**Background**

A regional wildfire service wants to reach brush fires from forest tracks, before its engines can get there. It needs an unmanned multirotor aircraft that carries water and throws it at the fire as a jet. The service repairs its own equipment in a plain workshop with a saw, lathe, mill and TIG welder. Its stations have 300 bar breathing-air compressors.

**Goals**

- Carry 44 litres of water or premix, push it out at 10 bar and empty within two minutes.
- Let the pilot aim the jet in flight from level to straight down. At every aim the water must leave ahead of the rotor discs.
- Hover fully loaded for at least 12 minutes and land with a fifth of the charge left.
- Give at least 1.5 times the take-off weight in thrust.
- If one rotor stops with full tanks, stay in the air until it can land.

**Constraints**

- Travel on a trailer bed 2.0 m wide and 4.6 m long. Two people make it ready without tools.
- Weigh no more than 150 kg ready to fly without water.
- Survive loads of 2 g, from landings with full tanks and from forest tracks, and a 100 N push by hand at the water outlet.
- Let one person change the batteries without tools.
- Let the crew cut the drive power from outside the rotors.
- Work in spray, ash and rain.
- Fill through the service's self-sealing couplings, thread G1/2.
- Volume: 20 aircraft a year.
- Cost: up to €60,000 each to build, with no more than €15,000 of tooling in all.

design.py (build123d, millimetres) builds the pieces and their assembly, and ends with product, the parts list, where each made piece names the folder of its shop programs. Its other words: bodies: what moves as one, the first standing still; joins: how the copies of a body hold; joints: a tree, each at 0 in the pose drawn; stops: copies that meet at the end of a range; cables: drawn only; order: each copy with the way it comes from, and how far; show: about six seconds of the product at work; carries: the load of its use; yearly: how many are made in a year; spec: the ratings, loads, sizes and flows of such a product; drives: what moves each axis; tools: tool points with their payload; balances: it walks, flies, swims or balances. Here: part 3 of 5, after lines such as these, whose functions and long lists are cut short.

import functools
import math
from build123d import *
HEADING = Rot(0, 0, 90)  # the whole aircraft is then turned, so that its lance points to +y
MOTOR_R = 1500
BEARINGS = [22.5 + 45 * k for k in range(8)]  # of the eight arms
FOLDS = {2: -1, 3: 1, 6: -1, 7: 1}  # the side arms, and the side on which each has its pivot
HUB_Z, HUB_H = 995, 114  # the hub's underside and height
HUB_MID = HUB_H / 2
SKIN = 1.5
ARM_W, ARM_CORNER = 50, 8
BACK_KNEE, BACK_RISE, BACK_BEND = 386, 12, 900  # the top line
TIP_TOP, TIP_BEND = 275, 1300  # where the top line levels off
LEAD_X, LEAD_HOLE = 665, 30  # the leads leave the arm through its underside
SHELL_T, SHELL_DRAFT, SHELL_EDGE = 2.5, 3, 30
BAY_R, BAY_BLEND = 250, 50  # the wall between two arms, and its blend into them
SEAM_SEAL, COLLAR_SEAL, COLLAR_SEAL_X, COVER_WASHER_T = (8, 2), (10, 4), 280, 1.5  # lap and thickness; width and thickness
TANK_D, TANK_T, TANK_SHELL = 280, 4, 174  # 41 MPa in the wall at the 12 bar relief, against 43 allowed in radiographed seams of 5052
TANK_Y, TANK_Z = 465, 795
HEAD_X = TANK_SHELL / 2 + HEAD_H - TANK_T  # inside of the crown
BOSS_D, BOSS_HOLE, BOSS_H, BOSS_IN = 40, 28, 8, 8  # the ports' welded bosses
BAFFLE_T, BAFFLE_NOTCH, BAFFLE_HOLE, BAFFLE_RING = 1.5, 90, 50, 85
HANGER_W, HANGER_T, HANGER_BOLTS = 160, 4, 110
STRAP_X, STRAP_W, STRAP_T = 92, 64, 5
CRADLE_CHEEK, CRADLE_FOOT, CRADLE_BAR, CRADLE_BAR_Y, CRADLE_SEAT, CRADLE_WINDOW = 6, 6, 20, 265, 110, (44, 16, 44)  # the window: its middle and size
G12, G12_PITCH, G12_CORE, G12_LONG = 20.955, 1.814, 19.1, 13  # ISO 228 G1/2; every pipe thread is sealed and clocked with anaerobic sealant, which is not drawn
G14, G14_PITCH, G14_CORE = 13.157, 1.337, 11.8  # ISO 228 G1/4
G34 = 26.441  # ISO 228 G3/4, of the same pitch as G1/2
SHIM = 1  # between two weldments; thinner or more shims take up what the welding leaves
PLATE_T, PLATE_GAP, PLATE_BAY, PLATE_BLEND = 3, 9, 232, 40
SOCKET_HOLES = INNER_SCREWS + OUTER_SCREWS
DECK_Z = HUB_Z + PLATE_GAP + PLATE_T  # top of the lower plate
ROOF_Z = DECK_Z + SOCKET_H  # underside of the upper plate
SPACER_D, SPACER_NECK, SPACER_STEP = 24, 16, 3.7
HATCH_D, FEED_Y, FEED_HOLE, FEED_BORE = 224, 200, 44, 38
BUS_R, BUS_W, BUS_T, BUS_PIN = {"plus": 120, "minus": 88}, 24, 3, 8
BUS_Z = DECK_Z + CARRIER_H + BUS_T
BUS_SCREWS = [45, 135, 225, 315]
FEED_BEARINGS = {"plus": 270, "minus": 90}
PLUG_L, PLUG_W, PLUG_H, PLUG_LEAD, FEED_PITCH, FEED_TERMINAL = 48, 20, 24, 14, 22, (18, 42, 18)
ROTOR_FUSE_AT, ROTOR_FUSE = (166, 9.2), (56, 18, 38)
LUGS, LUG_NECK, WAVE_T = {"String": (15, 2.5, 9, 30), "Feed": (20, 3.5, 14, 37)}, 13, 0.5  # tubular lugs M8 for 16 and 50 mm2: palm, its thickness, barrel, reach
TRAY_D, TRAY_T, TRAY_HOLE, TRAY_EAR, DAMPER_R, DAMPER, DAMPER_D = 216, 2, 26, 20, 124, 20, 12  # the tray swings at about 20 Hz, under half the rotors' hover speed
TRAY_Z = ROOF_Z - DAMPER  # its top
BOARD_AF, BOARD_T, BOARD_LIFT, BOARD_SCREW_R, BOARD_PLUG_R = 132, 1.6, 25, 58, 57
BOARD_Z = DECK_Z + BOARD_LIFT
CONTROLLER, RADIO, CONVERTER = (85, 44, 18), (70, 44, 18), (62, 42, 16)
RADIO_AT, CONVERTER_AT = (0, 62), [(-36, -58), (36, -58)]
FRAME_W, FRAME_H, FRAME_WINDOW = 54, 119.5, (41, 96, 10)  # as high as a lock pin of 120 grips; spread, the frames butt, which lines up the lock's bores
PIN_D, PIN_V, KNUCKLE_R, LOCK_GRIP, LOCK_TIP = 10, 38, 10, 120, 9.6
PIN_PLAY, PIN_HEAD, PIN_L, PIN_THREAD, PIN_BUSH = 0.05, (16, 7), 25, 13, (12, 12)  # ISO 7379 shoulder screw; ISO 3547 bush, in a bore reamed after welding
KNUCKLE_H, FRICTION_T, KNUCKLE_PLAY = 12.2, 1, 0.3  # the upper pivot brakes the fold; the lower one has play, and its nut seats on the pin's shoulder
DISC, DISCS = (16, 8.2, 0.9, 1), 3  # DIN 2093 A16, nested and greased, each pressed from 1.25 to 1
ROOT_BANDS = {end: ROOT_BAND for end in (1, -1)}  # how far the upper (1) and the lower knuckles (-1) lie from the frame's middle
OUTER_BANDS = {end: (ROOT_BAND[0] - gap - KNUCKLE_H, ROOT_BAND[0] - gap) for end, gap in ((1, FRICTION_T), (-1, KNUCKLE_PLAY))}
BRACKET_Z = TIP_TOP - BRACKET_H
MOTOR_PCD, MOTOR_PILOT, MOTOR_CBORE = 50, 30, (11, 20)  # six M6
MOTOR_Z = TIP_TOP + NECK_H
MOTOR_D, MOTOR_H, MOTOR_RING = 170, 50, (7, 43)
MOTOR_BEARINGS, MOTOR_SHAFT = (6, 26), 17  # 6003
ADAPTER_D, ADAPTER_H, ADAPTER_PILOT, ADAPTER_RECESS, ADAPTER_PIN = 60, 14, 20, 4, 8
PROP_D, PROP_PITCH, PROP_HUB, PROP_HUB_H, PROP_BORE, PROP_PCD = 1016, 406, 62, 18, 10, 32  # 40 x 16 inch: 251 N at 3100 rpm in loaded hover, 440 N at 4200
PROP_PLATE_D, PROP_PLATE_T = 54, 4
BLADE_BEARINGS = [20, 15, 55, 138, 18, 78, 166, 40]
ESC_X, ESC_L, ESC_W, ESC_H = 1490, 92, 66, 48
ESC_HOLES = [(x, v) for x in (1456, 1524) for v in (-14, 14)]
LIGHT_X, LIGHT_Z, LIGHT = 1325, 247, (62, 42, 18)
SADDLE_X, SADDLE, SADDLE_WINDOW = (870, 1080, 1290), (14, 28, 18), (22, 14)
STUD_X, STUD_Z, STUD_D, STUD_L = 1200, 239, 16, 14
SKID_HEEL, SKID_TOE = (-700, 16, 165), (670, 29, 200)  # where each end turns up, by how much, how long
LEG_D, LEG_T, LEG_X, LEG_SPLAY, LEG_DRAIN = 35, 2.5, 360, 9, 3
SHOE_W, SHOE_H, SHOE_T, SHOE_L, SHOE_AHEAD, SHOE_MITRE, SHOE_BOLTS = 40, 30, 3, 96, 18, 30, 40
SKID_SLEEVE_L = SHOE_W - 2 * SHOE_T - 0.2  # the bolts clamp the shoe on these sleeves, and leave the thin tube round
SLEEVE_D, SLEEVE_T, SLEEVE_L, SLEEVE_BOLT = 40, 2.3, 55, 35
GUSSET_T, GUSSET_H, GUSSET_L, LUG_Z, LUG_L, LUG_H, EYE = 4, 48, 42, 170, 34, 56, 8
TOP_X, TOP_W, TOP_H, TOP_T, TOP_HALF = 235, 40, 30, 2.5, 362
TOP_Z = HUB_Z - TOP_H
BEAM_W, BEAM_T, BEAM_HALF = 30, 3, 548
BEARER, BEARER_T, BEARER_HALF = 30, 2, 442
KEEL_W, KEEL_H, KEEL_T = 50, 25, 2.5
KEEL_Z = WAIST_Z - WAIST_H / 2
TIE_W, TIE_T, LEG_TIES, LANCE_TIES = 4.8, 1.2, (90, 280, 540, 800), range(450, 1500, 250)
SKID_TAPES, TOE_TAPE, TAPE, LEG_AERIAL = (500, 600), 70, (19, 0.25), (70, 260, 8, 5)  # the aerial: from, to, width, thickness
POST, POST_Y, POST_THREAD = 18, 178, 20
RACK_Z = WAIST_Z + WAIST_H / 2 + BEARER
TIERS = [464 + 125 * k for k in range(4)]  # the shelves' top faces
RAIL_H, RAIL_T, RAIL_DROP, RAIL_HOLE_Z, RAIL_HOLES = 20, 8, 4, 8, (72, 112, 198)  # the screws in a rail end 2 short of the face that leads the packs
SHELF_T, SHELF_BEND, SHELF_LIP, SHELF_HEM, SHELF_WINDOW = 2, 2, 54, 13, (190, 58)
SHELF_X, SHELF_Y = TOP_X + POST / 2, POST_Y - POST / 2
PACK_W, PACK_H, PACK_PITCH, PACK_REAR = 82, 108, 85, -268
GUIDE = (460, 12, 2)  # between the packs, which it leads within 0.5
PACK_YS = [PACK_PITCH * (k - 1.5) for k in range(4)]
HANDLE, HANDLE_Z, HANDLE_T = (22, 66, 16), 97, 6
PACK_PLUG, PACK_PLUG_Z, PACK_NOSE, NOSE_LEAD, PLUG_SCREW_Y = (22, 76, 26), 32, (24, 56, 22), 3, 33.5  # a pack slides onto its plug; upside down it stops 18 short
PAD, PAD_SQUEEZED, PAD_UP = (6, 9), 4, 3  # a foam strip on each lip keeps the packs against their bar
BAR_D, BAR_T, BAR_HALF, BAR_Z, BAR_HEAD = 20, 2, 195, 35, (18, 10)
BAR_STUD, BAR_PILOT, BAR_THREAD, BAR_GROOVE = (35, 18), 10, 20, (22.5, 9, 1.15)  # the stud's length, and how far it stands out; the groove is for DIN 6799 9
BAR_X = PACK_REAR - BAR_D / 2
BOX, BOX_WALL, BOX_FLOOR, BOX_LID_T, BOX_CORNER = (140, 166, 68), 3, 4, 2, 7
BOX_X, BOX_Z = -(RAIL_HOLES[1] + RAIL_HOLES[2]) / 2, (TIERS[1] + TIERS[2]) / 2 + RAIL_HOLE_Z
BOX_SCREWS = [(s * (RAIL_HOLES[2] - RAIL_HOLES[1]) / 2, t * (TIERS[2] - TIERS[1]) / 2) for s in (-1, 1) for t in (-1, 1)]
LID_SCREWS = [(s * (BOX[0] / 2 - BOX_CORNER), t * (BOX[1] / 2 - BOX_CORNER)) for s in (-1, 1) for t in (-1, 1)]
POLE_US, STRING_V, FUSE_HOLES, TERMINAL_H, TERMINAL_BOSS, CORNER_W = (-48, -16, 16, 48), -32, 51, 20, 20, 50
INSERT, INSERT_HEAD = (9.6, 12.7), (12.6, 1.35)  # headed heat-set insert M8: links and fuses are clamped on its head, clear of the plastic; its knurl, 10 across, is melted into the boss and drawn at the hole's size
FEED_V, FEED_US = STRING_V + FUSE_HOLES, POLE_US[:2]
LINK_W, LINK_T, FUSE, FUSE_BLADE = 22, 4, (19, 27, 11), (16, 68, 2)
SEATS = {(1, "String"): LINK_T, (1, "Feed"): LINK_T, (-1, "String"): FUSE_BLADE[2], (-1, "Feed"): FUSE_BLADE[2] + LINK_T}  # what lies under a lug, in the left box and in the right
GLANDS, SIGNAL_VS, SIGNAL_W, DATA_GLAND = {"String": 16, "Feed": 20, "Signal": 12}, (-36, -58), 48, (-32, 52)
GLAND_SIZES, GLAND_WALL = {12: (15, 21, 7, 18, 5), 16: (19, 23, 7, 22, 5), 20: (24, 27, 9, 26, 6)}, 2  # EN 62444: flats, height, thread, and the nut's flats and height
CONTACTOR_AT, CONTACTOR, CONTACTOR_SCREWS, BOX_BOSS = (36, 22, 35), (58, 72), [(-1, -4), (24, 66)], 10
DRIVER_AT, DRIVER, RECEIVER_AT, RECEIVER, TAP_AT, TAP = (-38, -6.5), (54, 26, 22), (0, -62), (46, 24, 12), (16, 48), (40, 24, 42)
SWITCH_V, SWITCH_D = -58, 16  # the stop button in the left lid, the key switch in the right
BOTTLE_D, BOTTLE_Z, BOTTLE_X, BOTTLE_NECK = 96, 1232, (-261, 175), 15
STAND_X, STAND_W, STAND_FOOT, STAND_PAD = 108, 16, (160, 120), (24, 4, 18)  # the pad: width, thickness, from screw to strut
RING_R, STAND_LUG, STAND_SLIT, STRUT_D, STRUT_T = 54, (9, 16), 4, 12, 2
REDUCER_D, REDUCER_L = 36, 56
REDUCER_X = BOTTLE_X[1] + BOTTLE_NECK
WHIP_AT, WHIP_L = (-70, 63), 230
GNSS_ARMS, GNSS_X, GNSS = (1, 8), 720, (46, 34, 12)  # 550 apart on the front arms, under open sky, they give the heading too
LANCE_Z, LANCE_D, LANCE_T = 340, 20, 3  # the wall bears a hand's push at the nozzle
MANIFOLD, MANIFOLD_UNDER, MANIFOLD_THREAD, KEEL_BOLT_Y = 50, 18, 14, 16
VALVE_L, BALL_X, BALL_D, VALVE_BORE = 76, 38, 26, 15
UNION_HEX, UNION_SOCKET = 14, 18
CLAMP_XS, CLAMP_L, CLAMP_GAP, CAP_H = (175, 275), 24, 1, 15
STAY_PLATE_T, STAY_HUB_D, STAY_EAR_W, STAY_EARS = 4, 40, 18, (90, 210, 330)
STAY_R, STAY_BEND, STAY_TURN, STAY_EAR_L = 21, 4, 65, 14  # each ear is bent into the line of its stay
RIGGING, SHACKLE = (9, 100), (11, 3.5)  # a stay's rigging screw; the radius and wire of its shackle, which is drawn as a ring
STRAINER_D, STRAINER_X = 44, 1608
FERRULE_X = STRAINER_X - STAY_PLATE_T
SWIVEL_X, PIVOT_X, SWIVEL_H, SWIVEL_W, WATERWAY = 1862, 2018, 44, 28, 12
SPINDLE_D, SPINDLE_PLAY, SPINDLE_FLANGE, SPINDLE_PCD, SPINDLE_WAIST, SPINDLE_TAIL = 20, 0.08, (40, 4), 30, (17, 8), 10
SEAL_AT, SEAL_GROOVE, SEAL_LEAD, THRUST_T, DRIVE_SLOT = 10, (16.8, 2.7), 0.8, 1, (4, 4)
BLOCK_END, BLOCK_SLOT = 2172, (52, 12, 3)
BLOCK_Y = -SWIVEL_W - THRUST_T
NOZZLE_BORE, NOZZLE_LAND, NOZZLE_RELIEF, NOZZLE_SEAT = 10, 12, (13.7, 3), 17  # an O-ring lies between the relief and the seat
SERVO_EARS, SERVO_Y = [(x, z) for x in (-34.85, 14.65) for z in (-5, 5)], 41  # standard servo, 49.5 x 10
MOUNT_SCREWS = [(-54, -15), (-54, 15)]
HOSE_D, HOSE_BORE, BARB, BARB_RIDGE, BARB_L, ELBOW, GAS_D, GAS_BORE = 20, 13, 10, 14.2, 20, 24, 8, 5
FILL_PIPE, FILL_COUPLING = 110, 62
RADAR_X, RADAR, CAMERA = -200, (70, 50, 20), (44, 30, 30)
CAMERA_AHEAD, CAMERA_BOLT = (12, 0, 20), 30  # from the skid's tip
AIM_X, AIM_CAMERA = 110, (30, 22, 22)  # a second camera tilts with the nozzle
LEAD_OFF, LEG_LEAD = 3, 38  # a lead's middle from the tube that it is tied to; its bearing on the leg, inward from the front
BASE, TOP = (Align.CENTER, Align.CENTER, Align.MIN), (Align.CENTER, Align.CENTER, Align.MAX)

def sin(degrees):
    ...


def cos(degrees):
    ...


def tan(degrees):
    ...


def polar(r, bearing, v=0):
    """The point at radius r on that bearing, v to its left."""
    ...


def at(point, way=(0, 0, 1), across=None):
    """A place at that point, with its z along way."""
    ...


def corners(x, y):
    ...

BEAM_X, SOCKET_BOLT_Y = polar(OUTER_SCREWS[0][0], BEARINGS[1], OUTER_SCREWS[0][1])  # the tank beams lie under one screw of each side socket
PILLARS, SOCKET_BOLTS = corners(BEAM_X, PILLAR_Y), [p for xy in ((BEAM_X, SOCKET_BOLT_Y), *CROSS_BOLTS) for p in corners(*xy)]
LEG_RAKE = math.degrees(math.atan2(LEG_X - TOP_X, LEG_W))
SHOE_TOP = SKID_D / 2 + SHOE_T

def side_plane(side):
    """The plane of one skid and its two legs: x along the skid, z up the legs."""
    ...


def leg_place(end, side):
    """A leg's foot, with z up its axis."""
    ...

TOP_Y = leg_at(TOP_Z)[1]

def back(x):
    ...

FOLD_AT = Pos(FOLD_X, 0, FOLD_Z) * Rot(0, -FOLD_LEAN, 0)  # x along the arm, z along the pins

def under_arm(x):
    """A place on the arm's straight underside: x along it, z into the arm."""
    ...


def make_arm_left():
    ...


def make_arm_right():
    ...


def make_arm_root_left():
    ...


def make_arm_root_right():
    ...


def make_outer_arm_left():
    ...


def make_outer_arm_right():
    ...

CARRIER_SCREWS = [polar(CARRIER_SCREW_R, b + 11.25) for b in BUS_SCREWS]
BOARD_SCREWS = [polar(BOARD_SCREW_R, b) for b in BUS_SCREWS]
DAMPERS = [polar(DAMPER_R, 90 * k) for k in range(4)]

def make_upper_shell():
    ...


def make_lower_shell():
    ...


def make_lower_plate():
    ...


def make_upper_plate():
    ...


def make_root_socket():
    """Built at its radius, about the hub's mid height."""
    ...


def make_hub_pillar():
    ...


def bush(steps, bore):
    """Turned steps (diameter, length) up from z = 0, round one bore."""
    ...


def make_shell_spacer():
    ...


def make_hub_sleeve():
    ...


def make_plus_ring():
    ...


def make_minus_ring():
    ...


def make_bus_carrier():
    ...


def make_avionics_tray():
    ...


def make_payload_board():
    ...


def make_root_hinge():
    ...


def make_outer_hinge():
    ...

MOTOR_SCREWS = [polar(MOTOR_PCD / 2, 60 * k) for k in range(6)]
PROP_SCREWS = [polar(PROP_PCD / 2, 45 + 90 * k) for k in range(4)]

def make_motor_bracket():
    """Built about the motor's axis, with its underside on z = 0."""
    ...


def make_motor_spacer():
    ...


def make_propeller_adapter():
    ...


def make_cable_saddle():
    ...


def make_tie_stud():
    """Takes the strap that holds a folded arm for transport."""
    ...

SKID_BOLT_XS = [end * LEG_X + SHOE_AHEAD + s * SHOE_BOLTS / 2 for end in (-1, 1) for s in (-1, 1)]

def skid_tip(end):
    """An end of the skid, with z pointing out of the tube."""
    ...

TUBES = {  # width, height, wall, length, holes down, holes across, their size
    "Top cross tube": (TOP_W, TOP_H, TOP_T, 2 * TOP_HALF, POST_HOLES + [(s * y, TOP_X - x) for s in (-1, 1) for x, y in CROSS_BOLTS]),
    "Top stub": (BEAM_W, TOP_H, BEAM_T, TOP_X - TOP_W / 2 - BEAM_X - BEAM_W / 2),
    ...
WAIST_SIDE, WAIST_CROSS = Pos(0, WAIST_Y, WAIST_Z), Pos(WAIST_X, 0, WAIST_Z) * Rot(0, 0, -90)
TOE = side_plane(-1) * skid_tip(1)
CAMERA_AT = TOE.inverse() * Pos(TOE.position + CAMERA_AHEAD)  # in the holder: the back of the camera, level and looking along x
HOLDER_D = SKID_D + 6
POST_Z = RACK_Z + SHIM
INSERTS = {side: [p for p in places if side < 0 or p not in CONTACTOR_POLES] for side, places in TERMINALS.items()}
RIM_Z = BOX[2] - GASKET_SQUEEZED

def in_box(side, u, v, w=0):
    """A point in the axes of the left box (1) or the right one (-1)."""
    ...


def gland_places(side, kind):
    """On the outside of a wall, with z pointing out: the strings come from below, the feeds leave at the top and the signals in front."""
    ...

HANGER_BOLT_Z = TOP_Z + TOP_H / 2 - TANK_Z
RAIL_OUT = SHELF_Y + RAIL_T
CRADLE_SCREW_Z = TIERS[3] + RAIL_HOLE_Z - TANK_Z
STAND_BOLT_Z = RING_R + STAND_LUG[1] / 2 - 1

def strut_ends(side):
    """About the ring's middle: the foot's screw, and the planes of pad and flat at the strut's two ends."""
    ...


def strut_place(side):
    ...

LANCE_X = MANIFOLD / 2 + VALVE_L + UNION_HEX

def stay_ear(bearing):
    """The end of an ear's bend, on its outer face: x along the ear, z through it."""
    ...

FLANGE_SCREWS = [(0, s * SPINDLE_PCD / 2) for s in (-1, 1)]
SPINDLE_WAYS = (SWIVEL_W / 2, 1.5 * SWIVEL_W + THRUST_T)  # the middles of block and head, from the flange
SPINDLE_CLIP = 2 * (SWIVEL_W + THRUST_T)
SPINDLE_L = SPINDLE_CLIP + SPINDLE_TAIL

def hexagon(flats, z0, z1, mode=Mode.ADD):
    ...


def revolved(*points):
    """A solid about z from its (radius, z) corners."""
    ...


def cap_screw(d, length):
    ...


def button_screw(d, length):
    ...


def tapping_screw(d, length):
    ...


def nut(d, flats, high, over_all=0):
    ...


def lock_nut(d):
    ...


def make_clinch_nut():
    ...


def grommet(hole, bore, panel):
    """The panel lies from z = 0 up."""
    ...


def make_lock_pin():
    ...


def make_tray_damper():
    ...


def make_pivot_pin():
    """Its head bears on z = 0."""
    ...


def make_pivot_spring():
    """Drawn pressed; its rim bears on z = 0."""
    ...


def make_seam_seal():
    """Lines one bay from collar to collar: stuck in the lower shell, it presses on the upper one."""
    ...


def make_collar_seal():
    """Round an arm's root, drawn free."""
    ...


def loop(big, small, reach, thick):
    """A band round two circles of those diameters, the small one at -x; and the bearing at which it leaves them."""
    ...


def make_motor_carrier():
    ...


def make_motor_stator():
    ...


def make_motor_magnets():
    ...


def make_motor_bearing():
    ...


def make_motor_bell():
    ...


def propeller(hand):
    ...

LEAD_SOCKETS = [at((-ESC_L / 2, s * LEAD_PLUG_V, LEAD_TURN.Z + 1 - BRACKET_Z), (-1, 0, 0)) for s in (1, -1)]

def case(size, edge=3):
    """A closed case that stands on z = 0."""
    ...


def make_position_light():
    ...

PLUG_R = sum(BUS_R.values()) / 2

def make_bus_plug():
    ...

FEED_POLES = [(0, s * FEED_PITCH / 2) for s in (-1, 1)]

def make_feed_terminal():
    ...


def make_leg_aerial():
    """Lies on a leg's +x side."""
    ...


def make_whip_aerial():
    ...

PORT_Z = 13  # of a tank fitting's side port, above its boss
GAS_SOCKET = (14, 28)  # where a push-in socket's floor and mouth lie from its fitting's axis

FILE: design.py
def make_gas_reducer():
    """Its thread points to -z; outlets on y, the gauge and the fill nipple on x, the burst disc opposite."""
    r, middle = REDUCER_D / 2, REDUCER_L / 2
    with BuildPart() as reducer:
        add(revolved((0, -18), (9, -18), (9, 0), (r, 0), (r, REDUCER_L - 8), (6, REDUCER_L - 8), (6, REDUCER_L - 4), (r - 2, REDUCER_L - 4), (r - 2, REDUCER_L + 6), (0, REDUCER_L + 8)))
        with Locations(at((0, 0, middle), (1, 0, 0))):
            Cylinder(5, r + 4, align=BASE)
        with Locations(at((r + 4, 0, middle), (1, 0, 0))):
            Cylinder(13, 12, align=BASE)
        with Locations(at((r - 2, 0, 7), (1, 0, 0))):  # the usual 8 mm fill nipple, with its check valve
            add(revolved((0, 0), (6, 0), (6, 20), (4, 20), (4, 27), (3, 28), (3, 30), (4, 31), (4, 38), (0, 38)))
        with Locations(at((2 - r, 0, 7), (-1, 0, 0))):
            Cylinder(5, 8, align=BASE)
        with Locations(at((0, 0, middle), (0, 1, 0))):
            Cylinder(8, 2 * GAS_SOCKET[1])
            Cylinder(GAS_BORE / 2, 2 * GAS_SOCKET[1], mode=Mode.SUBTRACT)
        with Locations([at((0, s * GAS_SOCKET[0], middle), (0, s, 0)) for s in (-1, 1)]):
            Cylinder(GAS_D / 2, GAS_SOCKET[1], align=BASE, mode=Mode.SUBTRACT)
        with Locations((0, 0, middle)):
            Cylinder(GAS_BORE / 2, REDUCER_L, align=TOP, mode=Mode.SUBTRACT)
    return reducer.part


def make_gas_inlet():
    """Check valve with a push-in socket toward +x, and the relief valve on top."""
    with BuildPart() as inlet:
        add(revolved((0, -G12_LONG), (G12 / 2, -G12_LONG), (G12 / 2, 0), (7, 0), (7, 30), (9, 30), (9, 42), (7, 44), (0, 44)))
        hexagon(ELBOW, 0, ELBOW)
        with Locations(at((0, 0, PORT_Z), (1, 0, 0))):
            Cylinder(8, GAS_SOCKET[1], align=BASE)
            Cylinder(GAS_BORE / 2, GAS_SOCKET[1], align=BASE, mode=Mode.SUBTRACT)
        with Locations(at((GAS_SOCKET[0], 0, PORT_Z), (1, 0, 0))):
            Cylinder(GAS_D / 2, GAS_SOCKET[1], align=BASE, mode=Mode.SUBTRACT)
        with Locations((0, 0, PORT_Z + 4)):
            Cylinder(4, 3 * G12_LONG, align=TOP, mode=Mode.SUBTRACT)
    return inlet.part


TEE_H = 42


def hose_tail(start):
    """Three ridges, from that height up."""
    step = BARB_L / 4
    ridges = [(d / 2, start + step * k) for k in (1, 2, 3) for d in (HOSE_BORE, BARB_RIDGE)]
    return revolved((0, 0), (HOSE_BORE / 2, 0), *ridges, (HOSE_BORE / 2, start + BARB_L), (0, start + BARB_L))


def tank_outlet(high):
    """Its thread points to -z and its barb to +x; the tee has a further port on top."""
    with BuildPart() as outlet:
        Cylinder(G12 / 2, G12_LONG, align=TOP)
        Box(ELBOW + 2, ELBOW + 2, high, align=BASE)
        with Locations(at((0, 0, PORT_Z), (1, 0, 0))):
            add(hose_tail(PORT_Z))
            Cylinder(BARB / 2, PORT_Z + BARB_L, align=BASE, mode=Mode.SUBTRACT)
        with Locations((0, 0, high if high == TEE_H else PORT_Z + 7)):
            Cylinder(6, 2 * TEE_H, align=TOP, mode=Mode.SUBTRACT)
            if high == TEE_H:
                Cylinder(G12 / 2, G12_LONG + 1, align=TOP, mode=Mode.SUBTRACT)
    return outlet.part


def make_fill_pipe():
    return revolved((7.5, -G12_LONG), (G12 / 2, -G12_LONG), (G12 / 2, 0), (10.65, 0), (10.65, FILL_PIPE), (G12 / 2, FILL_PIPE), (G12 / 2, FILL_PIPE + G12_LONG), (7.5, FILL_PIPE + G12_LONG))


def make_fill_coupling():
    """Its poppet is shut."""
    end = FILL_COUPLING
    return revolved((G12 / 2, 0), (13, 0), (13, 30), (10, 33), (10, 42), (8, 44), (8, 48), (10, 50), (10, end - 3), (8, end), (0, end), (0, 30), (7, 30), (7, G12_LONG + 1), (G12 / 2, G12_LONG + 1))


BARB_HEX = 10


def make_hose_barb():
    with BuildPart() as barb:
        Cylinder(G12 / 2, G12_LONG, align=TOP)
        hexagon(ELBOW, 0, BARB_HEX)
        add(hose_tail(BARB_HEX))
        Cylinder(BARB / 2, 4 * BARB_L, mode=Mode.SUBTRACT)
    return barb.part


def make_hose_clip():
    with BuildPart() as clip:
        Cylinder(HOSE_D / 2 + 0.7, 9)
        with Locations((HOSE_D / 2 + 3, 0)):
            Box(7, 16, 9)
        Cylinder(HOSE_D / 2, 9, mode=Mode.SUBTRACT)
    return clip.part


def hose(points, radius, d, bore):
    with BuildPart() as tube:
        with BuildSketch(Plane(points[0], z_dir=Vector(points[1]) - Vector(points[0]))):
            Circle(d / 2)
            Circle(bore / 2, mode=Mode.SUBTRACT)
        sweep(path=Wire([Edge.make_three_point_arc(*leg) if len(leg) == 3 else Edge.make_line(*leg) for leg in bent(points, radius)]))
    return tube.part


def bent(points, radius):
    """Straights (start, end) and arcs (start, middle, end) that round a polyline's corners."""
    p, legs = [Vector(*q) for q in points], []
    last = p[0]
    for a, b, c in zip(p, p[1:], p[2:]):
        into, out = (b - a).normalized(), (c - b).normalized()
        half = into.get_angle(out) / 2
        start, end = b - into * radius * tan(half), b + out * radius * tan(half)
        legs += [(last, start), (start, b + (out - into).normalized() * radius * (1 / cos(half) - 1), end)]
        last = end
    return [*legs, (last, p[-1])]


OUTLET_Z, INLET_Z = TANK_Z - TANK_D / 2 - BOSS_H, TANK_Z + TANK_D / 2 + BOSS_H


def make_water_hose():
    return hose([(0, TANK_Y - PORT_Z, OUTLET_Z - PORT_Z), (0, 350, OUTLET_Z - PORT_Z), (0, 160, LANCE_Z), (0, MANIFOLD / 2 + BARB_HEX, LANCE_Z)], 90, HOSE_D, HOSE_BORE)


def gas_tube(side):
    x, over, down = REDUCER_X + REDUCER_L / 2, HUB_Z + HUB_H + 8, BAY_R + 35
    points = [(x, GAS_SOCKET[0], BOTTLE_Z), (x, 62, BOTTLE_Z), (x, 90, over), (x - 25, 165, over), (0, 205, over), (0, down, over), (0, down, INLET_Z + PORT_Z), (0, TANK_Y - GAS_SOCKET[0], INLET_Z + PORT_Z)]
    return hose([(x, side * y, z) for x, y, z in points], 25, GAS_D, GAS_BORE)


def make_tank_strap():
    """About x: round the tank, and round the cradle's bar at -y."""
    band, lean = loop(TANK_D, CRADLE_BAR, TANK_Y - CRADLE_BAR_Y, STRAP_T)
    with BuildPart() as strap:
        with BuildSketch(Plane.YZ):
            add(band)
        extrude(amount=STRAP_W / 2, both=True)
        way = Vector(0, cos(lean), -sin(lean))
        with Locations(at(way * (TANK_D / 2 + STRAP_T) + Vector(0, -sin(lean), -cos(lean)) * 40, way, (1, 0, 0))):
            Box(STRAP_W, 44, 10, align=BASE)  # its buckle
    return strap.part


ACTUATOR, ACTUATOR_PAD = (62, 96, 58), 24
ACTUATOR_END = 28 + ACTUATOR[1]


def make_valve_body():
    """Along x about its ball: male at the rear, female in front, the actuator's neck on +y."""
    with BuildPart() as body:
        with Locations(at((-BALL_X, 0, 0), (1, 0, 0))):
            Cylinder(G12 / 2, G12_LONG, align=TOP)
            Cylinder(17, VALVE_L, align=BASE)
        with Locations(at((0, 0, 0), (0, 1, 0))):
            Box(ACTUATOR_PAD, ACTUATOR_PAD, ACTUATOR_END - ACTUATOR[1] + 4, align=BASE)
            Cylinder(4.05, ACTUATOR_END, align=BASE, mode=Mode.SUBTRACT)
        Sphere(BALL_D / 2 + 0.05, rotation=(90, 0, 0), mode=Mode.SUBTRACT)
        with Locations(at((VALVE_L - BALL_X, 0, 0), (-1, 0, 0))):
            Cylinder(VALVE_BORE / 2, 2 * VALVE_L, align=BASE, mode=Mode.SUBTRACT)
            Cylinder(G12 / 2, G12_LONG + 1, align=BASE, mode=Mode.SUBTRACT)
    return body.part


def make_valve_actuator():
    with BuildPart() as box:
        with Locations(at((0, ACTUATOR_END - ACTUATOR[1], 0), (0, 1, 0), (1, 0, 0))):
            add(case((ACTUATOR[0], ACTUATOR[2], ACTUATOR[1]), 8))
            Box(ACTUATOR_PAD, ACTUATOR_PAD, 4, align=BASE, mode=Mode.SUBTRACT)
            Cylinder(4.05, ACTUATOR[1], align=BASE, mode=Mode.SUBTRACT)
    return box.part


def make_valve_ball():
    with BuildPart() as ball:
        Sphere(BALL_D / 2, rotation=(90, 0, 0))
        with Locations(at((0, 0, 0), (0, 1, 0))):
            Cylinder(4, ACTUATOR_END + 1, align=BASE)
        with Locations((0, ACTUATOR_END + 3, 0)):
            Box(26, 5, 8)  # its pointer
        Cylinder(VALVE_BORE / 2, BALL_D, rotation=(0, 90, 0), mode=Mode.SUBTRACT)
    return ball.part


def make_lance_union():
    with BuildPart() as union:
        Cylinder(G12 / 2, G12_LONG, align=TOP)
        hexagon(27, 0, 9)
        Cylinder(12, UNION_HEX, align=BASE)
        hexagon(30, UNION_HEX - 2, UNION_HEX + UNION_SOCKET)
        Cylinder(VALVE_BORE / 2, 4 * UNION_HEX, mode=Mode.SUBTRACT)
        with Locations((0, 0, UNION_HEX)):
            Cylinder(LANCE_D / 2, UNION_SOCKET, align=BASE, mode=Mode.SUBTRACT)
    return union.part


def make_strainer():
    length, r = SWIVEL_X - STRAINER_X, STRAINER_D / 2
    return revolved((G34 / 2, 0), (r - 3, 0), (r + 1, 4), (r + 1, 36), (r - 1, 38), (r - 1, length - 38), (r + 1, length - 36), (r + 1, length - 8), (r - 6, length), (G12 / 2, length), (G12 / 2, length + G12_LONG),
                    (WATERWAY / 2, length + G12_LONG), (WATERWAY / 2, length - 14), (r - 3.5, length - 20), (r - 3.5, 20), (G34 / 2, 16))


SENDER_L = 48


def make_pressure_sender():
    with BuildPart() as sender:
        add(revolved((0, -11), (G14 / 2, -11), (G14 / 2, 0), (10, 0), (10, SENDER_L - 8), (5, SENDER_L - 6), (5, SENDER_L), (0, SENDER_L)))
        hexagon(22, 0, 8)
    return sender.part


def make_spindle_plug():
    with BuildPart() as plug:
        Cylinder(6, 12, align=TOP)
        chamfer(plug.edges().group_by(Axis.Z)[0], 0.6)
        hexagon(6, -4.7, 0, Mode.SUBTRACT)
    return plug.part


def make_servo_case():
    """Its ears bear on z = 0 and its output points to -z."""
    with BuildPart() as servo:
        with Locations((-10.1, 0, -7.5)):
            add(case((40.4, 20, 36.7), 1))
        with Locations((-10.1, 0, 0)):
            Box(54.5, 18, 2.5, align=BASE)
        with Locations((0, 0, -7.5)):
            Cylinder(6.5, 1.6, align=TOP)
        with Locations((0, 0, -9.1)):
            Cylinder(3, 8, align=BASE, mode=Mode.SUBTRACT)
        with Locations(SERVO_EARS):
            Cylinder(2, 2.5, align=BASE, mode=Mode.SUBTRACT)
    return servo.part


SPINDLE_Y = BLOCK_Y - SWIVEL_W / 2


def make_servo_output():
    end = SPINDLE_Y + SPINDLE_L - SERVO_Y
    with BuildPart() as horn:
        add(revolved((0, -1.2), (2.95, -1.2), (2.95, -9.2), (4.5, -9.2), (4.5, end + 0.3), (0, end + 0.3)))
        with Locations((0, 0, end + 0.3)):
            Box(SPINDLE_D - 2, DRIVE_SLOT[0] - 0.1, DRIVE_SLOT[1], align=TOP)
    return horn.part


# ---- Where every copy stands

X, Y, Z = Vector(1, 0, 0), Vector(0, 1, 0), Vector(0, 0, 1)
FLIP, SIDES = Rot(180, 0, 0), (1, -1)
ARMS = {k: Rot(0, 0, b) * Pos(0, 0, HUB_Z) for k, b in enumerate(BEARINGS, 1)}
FIXED = [k for k in ARMS if k not in FOLDS]
INWARD = {k: -1 if k % 2 else 1 for k in ARMS}  # toward the other arm of its pair
MOTORS = [arm * Pos(MOTOR_R, 0, MOTOR_Z) for arm in ARMS.values()]
ROTORS = [motor * Rot(0, 0, blade - b) for motor, blade, b in zip(MOTORS, BLADE_BEARINGS, BEARINGS)]
PROPS = [rotor * Pos(0, 0, MOTOR_H + ADAPTER_H) for rotor in ROTORS]
HINGES = {k: ARMS[k] * FOLD_AT for k in FOLDS}
FEET = [(end, side) for side in SIDES for end in (1, -1)]
BOXES = {s: at((BOX_X, s * RAIL_OUT, BOX_Z), s * Y, X) for s in SIDES}
SWITCHES = [box * Pos(in_box(s, 0, SWITCH_V, BOX[2] + BOX_LID_T)) for s, box in BOXES.items()]
FEED_TERMINALS = [Rot(0, 0, FEED_BEARINGS[pole]) * Pos(r, 0, BUS_Z) for pole, r in BUS_R.items()]
HUB_LUGS = [terminal * Pos(x, y, FEED_TERMINAL[2]) for terminal in FEED_TERMINALS for x, y in FEED_POLES]
PIVOTS = [HINGES[k] * Pos(0, side * PIN_V, 0) * end * Pos(0, 0, FRAME_H / 2) for k, side in FOLDS.items() for end in (Pos(), FLIP)]  # under the heads of each fold's two pins
BRAKES = [pivot * Pos(0, 0, OUTER_BANDS[1][0] - FRAME_H / 2) * FLIP for pivot in PIVOTS[::2]]  # under each fold's upper pair of knuckles
STAY_PLATE = at((STRAINER_X, 0, LANCE_Z), -X, -Y)
BAR_ENDS = [at((-SHELF_X, s * POST_Y, z + BAR_Z), -X) for z in TIERS for s in SIDES]
PACK_PLUGS = [Pos(SHELF_X, y, z + PACK_PLUG_Z) for z in TIERS for y in PACK_YS]
AERIAL_LEG = leg_place(-1, 1) * Rot(0, 0, 180 + LEG_LEAD)
TANKS = [Pos(0, 0, TANK_Z) * Rot(0, 0, 90 - 90 * s) * Pos(0, TANK_Y, 0) for s in SIDES]
OUTLETS = [at((0, s * TANK_Y, OUTLET_Z), -Z, -s * Y) for s in SIDES]
STANDS = [Rot(0, 0, a) * Pos(STAND_X, 0, BOTTLE_Z) for a in (0, 180)]
SPINDLE = at((PIVOT_X, SPINDLE_Y, LANCE_Z), Y, X)
SERVO = at((PIVOT_X, SERVO_Y, LANCE_Z), Y, X)
MOUNT = at((PIVOT_X, SWIVEL_W / 2, LANCE_Z), Y, X)
VALVE = Pos(MANIFOLD / 2 + BALL_X, 0, LANCE_Z)
ALONG_Y = Rot(0, 0, 90)
SOCKET_SCREWS = [polar(r, b, v) for b in BEARINGS for r, v in SOCKET_HOLES]
POSTS = corners(TOP_X, POST_Y)
HANGER_HOLES = [(e, s * TANK_Y + t * HANGER_BOLTS / 2) for s in SIDES for e in SIDES for t in SIDES]
CLAMP_HOLES = [(x, s * KEEL_BOLT_Y) for x in CLAMP_XS for s in SIDES]


def on(bases, *places):
    return [base * place for base in bases for place in places]


def ups(points, z):
    return [Pos(x, y, z) for x, y in points]


def downs(points, z):
    return [Pos(x, y, z) * FLIP for x, y in points]


def arms(numbers, *places):
    return on([ARMS[k] for k in numbers], *places or [Pos()])


def gusset_place(end, side, d):
    return side_plane(side) * at((end * (LEG_X - SHOE_TOP * tan(LEG_RAKE)) + d / 2 / cos(LEG_RAKE), GUSSET_T / 2, SHOE_TOP), -Y, X)


def in_knuckles(bands):
    """The places of the bushes in one frame of each fold."""
    return [hinge * Pos(0, side * PIN_V, 0) * turn * Pos(0, 0, (sum(bands[end]) - PIN_BUSH[1]) / 2) for hinge in HINGES.values() for end, turn in ((1, Pos()), (-1, FLIP)) for side in SIDES]


def boxed(side, points, w, turn=0):
    """Places in a box; turn is from forward toward up."""
    return [BOXES[side] * Pos(in_box(side, u, v, w)) * Rot(0, 0, -side * turn) for u, v in points]


def box_lugs(kind):
    us, v, turn = (POLE_US, STRING_V, -90) if kind == "String" else (FEED_US, FEED_V, 90)
    return [place for s in SIDES for place in boxed(s, [(u, v) for u in us], TERMINAL_H + SEATS[s, kind], turn)]


def on_arm(x):
    """A place on the arm's straight top: x along it, z out of it."""
    return Pos(x, 0, back(x)) * Rot(0, -BACK_RISE, 0)


BOX_GLANDS = {kind: [box * place for s, box in BOXES.items() for place in gland_places(s, kind)] for kind in GLANDS}
LINK_SEATS = [*(lug * Pos(0, 0, LUGS[kind][1]) for kind in LUGS for lug in box_lugs(kind)), *boxed(-1, [(u, FEED_V) for u in POLE_US if u not in FEED_US], TERMINAL_H + SEATS[-1, "Feed"])]
NOSE_LUG = Pos(TOP_X + TOP_W / 2, 0, TOP_Z + (TOP_H - GUSSET_T) / 2) * Rot(0, 0, -90)
STAY_EYES = [NOSE_LUG * Pos(0, LUG_L - 12, GUSSET_T / 2), *(gusset_place(1, s, LEG_D) * Pos(GUSSET_L * 0.4, GUSSET_H * 0.3, GUSSET_T / 2) for s in SIDES)]
STAY_ENDS = [(STAY_PLATE * stay_ear(ear) * Pos(STAY_EAR_L + STAY_EAR_W / 2, 0, STAY_PLATE_T / 2)).position for ear in STAY_EARS]


def rigging_place(eye, end):
    """The shackle stands across the eye's plate, and the screw points at the stay's far end."""
    way, normal = (end - eye.position).normalized(), Plane(eye).z_dir
    return at(eye.position + way * (SHACKLE[0] + 0.3), way, normal - way * normal.dot(way))


PLACES = {
    "Lower plate": [Pos(0, 0, DECK_Z - PLATE_T)],

    "Upper plate": [Pos(0, 0, ROOF_Z)],
    "Upper shell": [Pos(0, 0, HUB_Z + HUB_MID)],
    "Lower shell": [Pos(0, 0, HUB_Z + HUB_MID) * FLIP],
    "Hub pillar": ups(PILLARS, DECK_Z),
    "Shell spacer": downs(PILLARS, HUB_Z + PLATE_GAP) + ups(corners(*STAND_FOOT), ROOF_Z + PLATE_T),
    "Hub sleeve": ups(SOCKET_BOLTS, HUB_Z),
    "Seam seal": [Rot(0, 0, b - BEARINGS[0]) * Pos(0, 0, HUB_Z + HUB_MID) for b in BEARINGS],
    "Collar seal": arms(ARMS, Pos(0, 0, HUB_MID)),
    "Lower socket screw": downs([p for p in SOCKET_SCREWS if min(math.dist(p, q) for q in SOCKET_BOLTS) > 1], DECK_Z - PLATE_T),
    "Upper socket screw": ups(SOCKET_SCREWS + PILLARS, ROOF_Z + PLATE_T),
    "Hub bolt": downs(PILLARS + SOCKET_BOLTS, TOP_Z),
    "Clinch nut": downs(corners(*STAND_FOOT), ROOF_Z),
    "Feed grommet": ups([(0, s * FEED_Y) for s in SIDES], DECK_Z - PLATE_T),
    "Bus carrier": [Pos(0, 0, DECK_Z)],
    "Carrier screw": downs(CARRIER_SCREWS, DECK_Z - PLATE_T),
    "Plus ring": [Pos(0, 0, BUS_Z - BUS_T)],
    "Minus ring": [Pos(0, 0, BUS_Z - BUS_T)],
    "Ring screw": ups([polar(r, b) for r in BUS_R.values() for b in BUS_SCREWS], BUS_Z),
    "Bus plug": [Rot(0, 0, b) * Pos(PLUG_R, 0, BUS_Z) for b in BEARINGS],
    "Feed terminal": FEED_TERMINALS,
    "Terminal washer": on(HUB_LUGS, Pos(0, 0, LUGS["Feed"][1])),
    "Terminal screw": on(HUB_LUGS, Pos(0, 0, LUGS["Feed"][1] + WAVE_T)),
    "Rotor fuse": [Rot(0, 0, b) * Pos(*ROTOR_FUSE_AT, DECK_Z) for b in BEARINGS],
    "Board standoff": ups(BOARD_SCREWS, DECK_Z),
    "Payload board": [Pos(0, 0, BOARD_Z)],
    "Board screw": downs(BOARD_SCREWS, DECK_Z - PLATE_T) + ups(BOARD_SCREWS, BOARD_Z + BOARD_T),
    "Avionics tray": [Pos(0, 0, TRAY_Z - TRAY_T)],
    "Tray damper": ups(DAMPERS, TRAY_Z),
    "Tray screw": downs(DAMPERS, TRAY_Z - TRAY_T),
    "Damper screw": ups(DAMPERS, ROOF_Z + PLATE_T),
    "Flight controller": [Pos(0, 0, TRAY_Z)],
    "Radio": ups([RADIO_AT], TRAY_Z),
    "Converter": ups(CONVERTER_AT, TRAY_Z),
    "GNSS aerial": arms(GNSS_ARMS, on_arm(GNSS_X)),
    "Leg aerial": [AERIAL_LEG],
    "Whip aerial": ups([WHIP_AT], HUB_Z + HUB_H),
    "Aerial nut": downs([WHIP_AT], HUB_Z + HUB_H - SHELL_T),
    "Root socket": arms(ARMS, Pos(0, 0, HUB_MID)),
    "Arm left": arms(FIXED),
    "Arm right": arms(FIXED),
    "Arm root left": arms(FOLDS),
    "Arm root right": arms(FOLDS),
    "Outer arm left": arms(FOLDS),
    "Outer arm right": arms(FOLDS),
    "Root hinge": list(HINGES.values()),
    "Outer hinge": list(HINGES.values()),
    "Root bush": in_knuckles(ROOT_BANDS),
    "Outer bush": in_knuckles(OUTER_BANDS),
    "Pivot pin": PIVOTS,
    "Friction washer": on(PIVOTS[::2], Pos(0, 0, -KNUCKLE_H) * FLIP),
    "Pivot spring": on(BRAKES, *(Pos(0, 0, k * DISC[2]) for k in range(DISCS))),
    "Pivot nut": [seat for brake, lower in zip(BRAKES, PIVOTS[1::2]) for seat in (brake * Pos(0, 0, (DISCS - 1) * DISC[2] + DISC[3]), lower * Pos(0, 0, -PIN_L) * FLIP)],
    "Lock pin": [HINGES[k] * Pos(0, -side * PIN_V, FRAME_H / 2) for k, side in FOLDS.items()],
    "Arm grommet": arms(ARMS, under_arm(LEAD_X)),
    "Cable saddle": arms(ARMS, *map(under_arm, SADDLE_X)),
    "Tie stud": [ARMS[k] * at((STUD_X, -INWARD[k] * ARM_W / 2, STUD_Z), -INWARD[k] * Y) for k in FIXED],
    "Position light": [ARMS[k] * at((LIGHT_X, INWARD[k] * ARM_W / 2, LIGHT_Z), INWARD[k] * Y, X) for k in ARMS],
    "Motor bracket": arms(ARMS, Pos(MOTOR_R, 0, BRACKET_Z)),
    "Motor spacer": arms(ARMS, Pos(MOTOR_R, 0, TIP_TOP)),
    "Motor screw": on(MOTORS, *downs(MOTOR_SCREWS, BRACKET_Z + MOTOR_CBORE[1] - MOTOR_Z)),
    "Motor carrier": MOTORS,
    "Motor stator": MOTORS,
    "Motor bearing": on(MOTORS, *(Pos(0, 0, z) for z in MOTOR_BEARINGS)),
    "Motor bell": ROTORS,
    "Motor magnets": ROTORS,
    "Propeller adapter": on(ROTORS, Pos(0, 0, MOTOR_H)),
    "Propeller CCW": PROPS[0::2],
    "Propeller CW": PROPS[1::2],
    "Propeller plate": on(PROPS, Pos(0, 0, PROP_HUB_H)),
    "Propeller screw": on(PROPS, *ups(PROP_SCREWS, PROP_HUB_H + PROP_PLATE_T)),
    "Motor controller": arms(ARMS, Pos(ESC_X, 0, BRACKET_Z)),
    "Controller screw": arms(ARMS, *downs(ESC_HOLES, BRACKET_Z - 12)),
    "Lead plug": arms(ARMS, *(Pos(ESC_X, 0, BRACKET_Z) * socket for socket in LEAD_SOCKETS)),
    "Top cross tube": [Rot(0, 0, a) * Pos(TOP_X, 0, TOP_Z + TOP_H / 2) * ALONG_Y for a in (0, 180)],
    "Tank beam": [Pos(e * BEAM_X, 0, TOP_Z + TOP_H / 2) * ALONG_Y for e in SIDES],
    "Top stub": ups(corners((TOP_X - TOP_W / 2 + BEAM_X + BEAM_W / 2) / 2, TOP_Y), TOP_Z + TOP_H / 2),
    "Top tie": ups([(0, s * TOP_Y) for s in SIDES], TOP_Z + TOP_H / 2),
    "Front left leg": [leg_place(1, 1)],
    "Front right leg": [leg_place(1, -1)],
    "Rear left leg": [leg_place(-1, 1)],
    "Rear right leg": [leg_place(-1, -1)],
    "Waist side tube": [Rot(0, 0, a) * WAIST_SIDE for a in (0, 180)],
    "Waist cross tube": [Rot(0, 0, a) * WAIST_CROSS for a in (0, 180)],
    "Rack bearer": [Pos(e * TOP_X, 0, RACK_Z - BEARER / 2) * ALONG_Y for e in SIDES],
    "Keel": [Pos(0, 0, KEEL_Z + KEEL_H / 2)],
    "Front shoe": [side_plane(s) * Pos(LEG_X + SHOE_AHEAD, 0, SHOE_TOP) * FLIP for s in SIDES],
    "Rear shoe": [side_plane(s) * Pos(SHOE_AHEAD - LEG_X, 0, SHOE_TOP) * FLIP for s in SIDES],
    "Foot sleeve": [leg_place(-1, s) for s in SIDES],
    "Front gusset": [gusset_place(1, s, LEG_D) for s in SIDES],
    "Rear gusset": [gusset_place(-1, s, SLEEVE_D) for s in SIDES],
    "Lug": [*(leg_place(1, s) * at((-s * GUSSET_T / 2, -s * LEG_D / 2, LUG_Z - SHOE_TOP), s * X, Z) for s in SIDES), NOSE_LUG],
    "Skid": [side_plane(s) for s in SIDES],
    "Skid sleeve": [side_plane(s) * at((x, -SKID_SLEEVE_L / 2, 0), Y) for s in SIDES for x in SKID_BOLT_XS],
    "Leg tie": [*(leg_place(1, -1) * Pos(0, 0, z) * Rot(0, 0, 180 + LEG_LEAD) for z in LEG_TIES), *(AERIAL_LEG * Pos(0, 0, z) * Rot(0, 0, 180) for z in LEG_TIES[1:])],
    "Skid tape": on([side_plane(-1)], *(at((x, 0, 0), X, -Z) for x in SKID_TAPES), Pos(SKID_TOE[0], 0, 0) * Rot(0, -SKID_TOE[1], 0) * at((TOE_TAPE, 0, 0), X, -Z)),
    "Lance tie": [at((x, 0, LANCE_Z), X, -Y) for x in LANCE_TIES],
    "Skid plug": [side_plane(s) * skid_tip(e) for s, e in ((1, -1), (1, 1), (-1, -1))],
    "Foot bolt": [p for s in SIDES for p in (*(side_plane(s) * at((x, s * SHOE_W / 2, 0), s * Y) for x in SKID_BOLT_XS), leg_place(-1, s) * at((0, s * SLEEVE_D / 2, SLEEVE_BOLT), s * Y))],
    "Foot nut": [p for s in SIDES for p in (*(side_plane(s) * at((x, -s * SHOE_W / 2, 0), -s * Y) for x in SKID_BOLT_XS), leg_place(-1, s) * at((0, -s * SLEEVE_D / 2, SLEEVE_BOLT), -s * Y))],
    "Camera holder": [TOE],
    "Holder bolt": [TOE * at((-HOLDER_D / 2, 0, -CAMERA_BOLT), -X)],
    "Holder nut": [TOE * at((HOLDER_D / 2, 0, -CAMERA_BOLT), X)],
    "Skid camera": [TOE * CAMERA_AT],
    "Aim camera": [Pos(PIVOT_X + AIM_X, BLOCK_Y + (SWIVEL_W + AIM_CAMERA[1]) / 2, LANCE_Z)],
    "Bearer plug": [at((e * TOP_X, s * BEARER_HALF, RACK_Z - BEARER / 2), s * Y, X) for e in SIDES for s in SIDES],
    "Cross tube plug": [at((e * TOP_X, s * TOP_HALF, TOP_Z + TOP_H / 2), s * Y, X) for e in SIDES for s in SIDES],
    "Beam plug": [at((e * BEAM_X, s * BEAM_HALF, TOP_Z + TOP_H / 2), s * Y, X) for e in SIDES for s in SIDES],
    "Rack post": ups(POSTS, POST_Z),
    "Rack shim": ups(POSTS, RACK_Z) + downs(POSTS, TOP_Z),
    "Pack pad": [Pos(SHELF_X - SHELF_T - PAD[0] / 2, 0, z + PAD_UP) for z in TIERS],
    "Rack rail": [Rot(0, 0, a) * Pos(0, SHELF_Y, z + RAIL_HOLE_Z) for a in (0, 180) for z in TIERS],
    "Shelf": [Pos(0, 0, z - SHELF_T) for z in TIERS],
    "Pack guide": [at((0, (a + b + GUIDE[2]) / 2, z), -Y, X) for z in TIERS for a, b in zip(PACK_YS, PACK_YS[1:])],
    "Rack bolt": downs(POSTS, RACK_Z - BEARER) + ups(POSTS, HUB_Z),
    "Battery pack": [Pos(0, y, z) for z in TIERS for y in PACK_YS],
    "Pack handle": [Pos(PACK_REAR, y, z + HANDLE_Z) for z in TIERS for y in PACK_YS],
    "Pack plug": PACK_PLUGS,
    "Plug screw": on(PACK_PLUGS, *(at((-SHELF_T, s * PLUG_SCREW_Y, 0), -X) for s in SIDES)),
    "Pack bar": [at((BAR_X, 0, z + BAR_Z), Y, X) for z in TIERS],
    "Bar plug": [at((BAR_X, s * BAR_HALF, z + BAR_Z), s * Y) for z in TIERS for s in SIDES],
    "Bar spacer": BAR_ENDS,
    "Bar clip": [at((-SHELF_X - BAR_GROOVE[0] - 0.025, s * POST_Y, z + BAR_Z), -X, -Z) for z in TIERS for s in SIDES],
    "Bar screw": on(BAR_ENDS, Pos(0, 0, BAR_STUD[1])),
    "Switch box": [BOXES[1]],
    "Fuse box": [BOXES[-1]],
    "Box screw": on(BOXES.values(), *ups(BOX_SCREWS, BOX_FLOOR)),
    "Box insert": [place for s in SIDES for place in boxed(s, INSERTS[s], TERMINAL_H - INSERT_HEAD[1] - INSERT[1])],
    "String fuse": boxed(-1, [(u, STRING_V + FUSE_HOLES / 2) for u in POLE_US], TERMINAL_H),
    "Tap fuse": boxed(-1, [TAP_AT], BOX_FLOOR),
    "Contactor": [BOXES[1]],
    "Contactor driver": boxed(1, [DRIVER_AT], BOX_FLOOR),
    "Stop receiver": boxed(1, [RECEIVER_AT], BOX_FLOOR),
    "Switchgear screw": boxed(1, CONTACTOR_SCREWS, BOX_BOSS + 5),
    "Bus link": boxed(1, [(0, STRING_V)], TERMINAL_H) + boxed(-1, [(0, FEED_V)], TERMINAL_H + FUSE_BLADE[2]),
    "Feed link": boxed(1, [(0, FEED_V)], TERMINAL_H),
    "String lug": box_lugs("String"),
    "Feed lug": box_lugs("Feed") + HUB_LUGS,
    "Link washer": LINK_SEATS,
    "Link screw": on(LINK_SEATS, Pos(0, 0, WAVE_T)),
    **{f"{kind} gland": places for kind, places in BOX_GLANDS.items()},
    **{f"{kind} gland nut": on(places, Pos(0, 0, -GLAND_WALL) * FLIP) for kind, places in BOX_GLANDS.items()},
    "Box gasket": on(BOXES.values(), Pos(0, 0, RIM_Z)),
    "Box lid": boxed(1, [(0, 0)], BOX[2], 180) + boxed(-1, [(0, 0)], BOX[2]),
    "Lid screw": on(BOXES.values(), *ups(LID_SCREWS, BOX[2] + BOX_LID_T)),
    "Stop button": SWITCHES[:1],
    "Key switch": SWITCHES[1:],
    "Switch nut": on(SWITCHES, Pos(0, 0, -BOX_LID_T) * FLIP),
    "Tank shell": TANKS,
    "Tank head": on(TANKS, *(at((e * HEAD_X, 0, 0), -e * X) for e in SIDES)),
    "Tank baffle": on(TANKS, at((-BAFFLE_T / 2, 0, 0), X, Z)),
    "Tank boss": on(TANKS, Pos(0, 0, TANK_D / 2), Pos(0, 0, -TANK_D / 2) * FLIP),
    "Tank hanger": on(TANKS, *(at((e * (BEAM_X + BEAM_W / 2 + SHIM), 0, 0), e * X, e * Y) for e in SIDES)),
    "Hanger shim": [at((e * (BEAM_X + BEAM_W / 2), y, TANK_Z + HANGER_BOLT_Z), e * X) for e, y in HANGER_HOLES],
    "Hanger bolt": [at((e * (BEAM_X + BEAM_W / 2 + SHIM + HANGER_T), y, TANK_Z + HANGER_BOLT_Z), e * X) for e, y in HANGER_HOLES],
    "Hanger nut": [at((e * (BEAM_X - BEAM_W / 2), y, TANK_Z + HANGER_BOLT_Z), -e * X) for e, y in HANGER_HOLES],
    "Tank cradle": on(TANKS, *(Pos(e * STRAP_X, RAIL_OUT - TANK_Y, 0) for e in SIDES)),
    "Cradle screw": on(TANKS, *(at((e * x, RAIL_OUT + CRADLE_FOOT - TANK_Y, CRADLE_SCREW_Z), Y) for e in SIDES for x in RAIL_HOLES[:2])),
    "Tank strap": on(TANKS, *(Pos(e * STRAP_X, 0, 0) for e in SIDES)),
    "Gas inlet": [at((0, s * TANK_Y, INLET_Z), Z, -s * Y) for s in SIDES],
    "Outlet elbow": OUTLETS[:1],
    "Outlet tee": OUTLETS[1:],
    "Fill pipe": [OUTLETS[1] * Pos(0, 0, TEE_H)],
    "Fill coupling": [OUTLETS[1] * Pos(0, 0, TEE_H + FILL_PIPE)],
    "Water hose": [Rot(0, 0, a) for a in (0, 180)],
    "Hose clip": [at((0, s * y, z), Y, X) for s in SIDES for y, z in ((TANK_Y - PORT_Z - BARB_L / 2, OUTLET_Z - PORT_Z), (MANIFOLD / 2 + BARB_HEX + BARB_L / 2, LANCE_Z))],
    "Gas bottle": [at((0, 0, BOTTLE_Z), X, Z)],
    "Gas reducer": [at((REDUCER_X, 0, BOTTLE_Z), X, Z)],
    "Left gas tube": [Pos()],
    "Right gas tube": [Pos()],
    "Bottle ring": on(STANDS, at((-STAND_W / 2, 0, 0), X, Y)),
    "Bottle liner": on(STANDS, at((-STAND_W / 2, 0, 0), X, Y)),
    "Left strut": on(STANDS, strut_place(1)),
    "Right strut": on(STANDS, strut_place(-1)),
    "Stand pad": on(STANDS, *(at(screw - Z * STAND_PAD[1], Z, heel.origin - screw) for screw, heel, _ in map(strut_ends, SIDES))),
    "Stand screw": ups(corners(*STAND_FOOT), HUB_Z + HUB_H + STAND_PAD[1]),
    "Stand bolt": on(STANDS, at((0, STAND_SLIT / 2 + STAND_LUG[0], STAND_BOLT_Z), Y)),
    "Stand nut": on(STANDS, at((0, -STAND_SLIT / 2 - STAND_LUG[0], STAND_BOLT_Z), -Y)),
    "Manifold": [Pos(0, 0, LANCE_Z)],
    "Manifold screw": ups([(0, s * KEEL_BOLT_Y) for s in SIDES], KEEL_Z + KEEL_H),
    "Hose barb": [at((0, s * MANIFOLD / 2, LANCE_Z), s * Y) for s in SIDES],
    "Pressure sender": [at((-MANIFOLD / 2, 0, LANCE_Z), -X)],
    "Valve body": [VALVE],
    "Valve actuator": [VALVE],
    "Valve ball": [VALVE],
    "Lance union": [at((LANCE_X - UNION_HEX, 0, LANCE_Z), X)],
    "Lance ferrule": [at((FERRULE_X, 0, LANCE_Z), X, -Z)],
    "Lance": [at((LANCE_X, 0, LANCE_Z), X)],
    "Lance saddle": [Pos(x, 0, LANCE_Z) for x in CLAMP_XS],
    "Lance cap": [Pos(x, 0, LANCE_Z) * FLIP for x in CLAMP_XS],
    "Clamp bolt": downs(CLAMP_HOLES, LANCE_Z - CAP_H),
    "Clamp nut": ups(CLAMP_HOLES, KEEL_Z + KEEL_H),
    "Height radar": [Pos(RADAR_X, 0, KEEL_Z) * FLIP],
    "Stay plate": [STAY_PLATE],
    "Rigging screw": list(map(rigging_place, STAY_EYES, STAY_ENDS)),
    "Strainer": [at((STRAINER_X, 0, LANCE_Z), X)],
    "Swivel head": [Pos(PIVOT_X, 0, LANCE_Z)],
    "Nozzle block": [Pos(PIVOT_X, BLOCK_Y, LANCE_Z)],
    "Nozzle": [at((BLOCK_END, BLOCK_Y, LANCE_Z), X, Z)],
    "Nozzle seal": [at((BLOCK_END - NOZZLE_RELIEF[1] / 2, BLOCK_Y, LANCE_Z), X)],
    "Swivel spindle": [SPINDLE],
    "Spindle plug": [SPINDLE * Pos(0, 0, -SPINDLE_FLANGE[1]) * FLIP],
    "Flange screw": on([SPINDLE], *downs(FLANGE_SCREWS, -SPINDLE_FLANGE[1])),
    "O-ring": [SPINDLE * Pos(0, 0, z + s * SEAL_AT) for z in SPINDLE_WAYS for s in (-1, 1)],
    "Thrust washer": [SPINDLE * Pos(0, 0, z + SWIVEL_W / 2) for z in SPINDLE_WAYS],
    "Spindle clip": [SPINDLE * Pos(0, 0, SPINDLE_CLIP + 0.15)],
    "Servo mount": [MOUNT],
    "Mount screw": on([MOUNT], *ups(MOUNT_SCREWS, 6)),
    "Servo case": [SERVO],
    "Servo output": [SERVO],
    "Servo screw": on([SERVO], *ups(SERVO_EARS, 2.5)),
}


def sleeves(name):
    """The sleeves in every copy of a tube, tube by tube."""
    w, h, _, _, down, *more = TUBES[name]
    return on(PLACES[name], *ups(down, -h / 2), *(at((x, -w / 2, 0), Y) for across in more[:1] for x in across))


SLEEVED = {"Tube sleeve": ("Top cross tube", "Tank beam", "Rack bearer"), "Keel sleeve": ("Keel",)}
PLACES |= {name: [place for tube in tubes for place in sleeves(tube)] for name, tubes in SLEEVED.items()}
PLACES["Cover washer"] = on(PLACES["Shell spacer"], Pos(0, 0, PLATE_GAP - SPACER_STEP))


def placed(name, piece):
    return [HEADING * place * piece for place in PLACES[name]]


if __name__ == "__main__":
    assembly = Compound(children=[
        *placed("Lower plate", make_lower_plate()),  # Lower plate
        *placed("Upper plate", make_upper_plate()),  # Upper plate
        *placed("Upper shell", make_upper_shell()),  # Upper shell
        *placed("Lower shell", make_lower_shell()),  # Lower shell
        *placed("Hub pillar", make_hub_pillar()),  # Hub pillar
        *placed("Shell spacer", make_shell_spacer()),  # Shell spacer
        *placed("Hub sleeve", make_hub_sleeve()),  # Hub sleeve
        *placed("Cover washer", bush([(SPACER_D, COVER_WASHER_T)], SPACER_NECK)),  # Cover washer
        *placed("Seam seal", make_seam_seal()),  # Seam seal
        *placed("Collar seal", make_collar_seal()),  # Collar seal
        *placed("Lower socket screw", button_screw(8, 16)),  # Lower socket screw
        *placed("Upper socket screw", button_screw(8, 16)),  # Upper socket screw
        *placed("Hub bolt", cap_screw(8, 55)),  # Hub bolt
        *placed("Clinch nut", make_clinch_nut()),  # Clinch nut
        *placed("Feed grommet", grommet(FEED_HOLE, FEED_BORE, PLATE_T)),  # Feed grommet
        *placed("Bus carrier", make_bus_carrier()),  # Bus carrier
        *placed("Carrier screw", tapping_screw(4.2, 13)),  # Carrier screw
        *placed("Plus ring", make_plus_ring()),  # Plus ring
        *placed("Minus ring", make_minus_ring()),  # Minus ring
        *placed("Ring screw", tapping_screw(4.2, 13)),  # Ring screw
        *placed("Bus plug", make_bus_plug()),  # Bus plug
        *placed("Feed terminal", make_feed_terminal()),  # Feed terminal
        *placed("Terminal washer", bush([(16, WAVE_T)], 8.4)),  # Terminal washer
        *placed("Terminal screw", cap_screw(8, 16)),  # Terminal screw
        *placed("Rotor fuse", case(ROTOR_FUSE, 2)),  # Rotor fuse
        *placed("Board standoff", nut(3, 5.5, BOARD_LIFT)),  # Board standoff
        *placed("Payload board", make_payload_board()),  # Payload board
        *placed("Board screw", cap_screw(3, 10)),  # Board screw
        *placed("Avionics tray", make_avionics_tray()),  # Avionics tray
        *placed("Tray damper", make_tray_damper()),  # Tray damper
        *placed("Tray screw", button_screw(4, 8)),  # Tray screw
        *placed("Damper screw", button_screw(4, 8)),  # Damper screw
        *placed("Flight controller", case(CONTROLLER)),  # Flight controller
        *placed("Radio", case(RADIO)),  # Radio
        *placed("Converter", case(CONVERTER)),  # Converter
        *placed("GNSS aerial", case(GNSS, 6)),  # GNSS aerial
        *placed("Leg aerial", make_leg_aerial()),  # Leg aerial
        *placed("Whip aerial", make_whip_aerial()),  # Whip aerial
        *placed("Aerial nut", nut(8, 13, 4)),  # Aerial nut
        *placed("Root socket", make_root_socket()),  # Root socket
        *placed("Arm left", make_arm_left()),  # Arm left
        *placed("Arm right", make_arm_right()),  # Arm right
        *placed("Arm root left", make_arm_root_left()),  # Arm root left
        *placed("Arm root right", make_arm_root_right()),  # Arm root right
        *placed("Outer arm left", make_outer_arm_left()),  # Outer arm left
        *placed("Outer arm right", make_outer_arm_right()),  # Outer arm right
        *placed("Root hinge", make_root_hinge()),  # Root hinge
        *placed("Outer hinge", make_outer_hinge()),  # Outer hinge
        *placed("Root bush", bush([PIN_BUSH], PIN_D)),  # Root bush
        *placed("Outer bush", bush([PIN_BUSH], PIN_D)),  # Outer bush
        *placed("Pivot pin", make_pivot_pin()),  # Pivot pin
        *placed("Friction washer", bush([(2 * KNUCKLE_R, FRICTION_T)], PIN_D + 0.2)),  # Friction washer
        *placed("Pivot spring", make_pivot_spring()),  # Pivot spring
        *placed("Pivot nut", lock_nut(8)),  # Pivot nut
        *placed("Lock pin", make_lock_pin()),  # Lock pin
        *placed("Arm grommet", grommet(LEAD_HOLE, LEAD_HOLE - 5, SKIN)),  # Arm grommet
        *placed("Cable saddle", make_cable_saddle()),  # Cable saddle
        *placed("Tie stud", make_tie_stud()),  # Tie stud
        *placed("Position light", make_position_light()),  # Position light
        *placed("Motor bracket", make_motor_bracket()),  # Motor bracket
        *placed("Motor spacer", make_motor_spacer()),  # Motor spacer
        *placed("Motor screw", cap_screw(6, 40)),  # Motor screw
        *placed("Motor carrier", make_motor_carrier()),  # Motor carrier
        *placed("Motor stator", make_motor_stator()),  # Motor stator
        *placed("Motor bearing", make_motor_bearing()),  # Motor bearing
        *placed("Motor bell", make_motor_bell()),  # Motor bell
        *placed("Motor magnets", make_motor_magnets()),  # Motor magnets
        *placed("Propeller adapter", make_propeller_adapter()),  # Propeller adapter
        *placed("Propeller CCW", propeller(1)),  # Propeller CCW
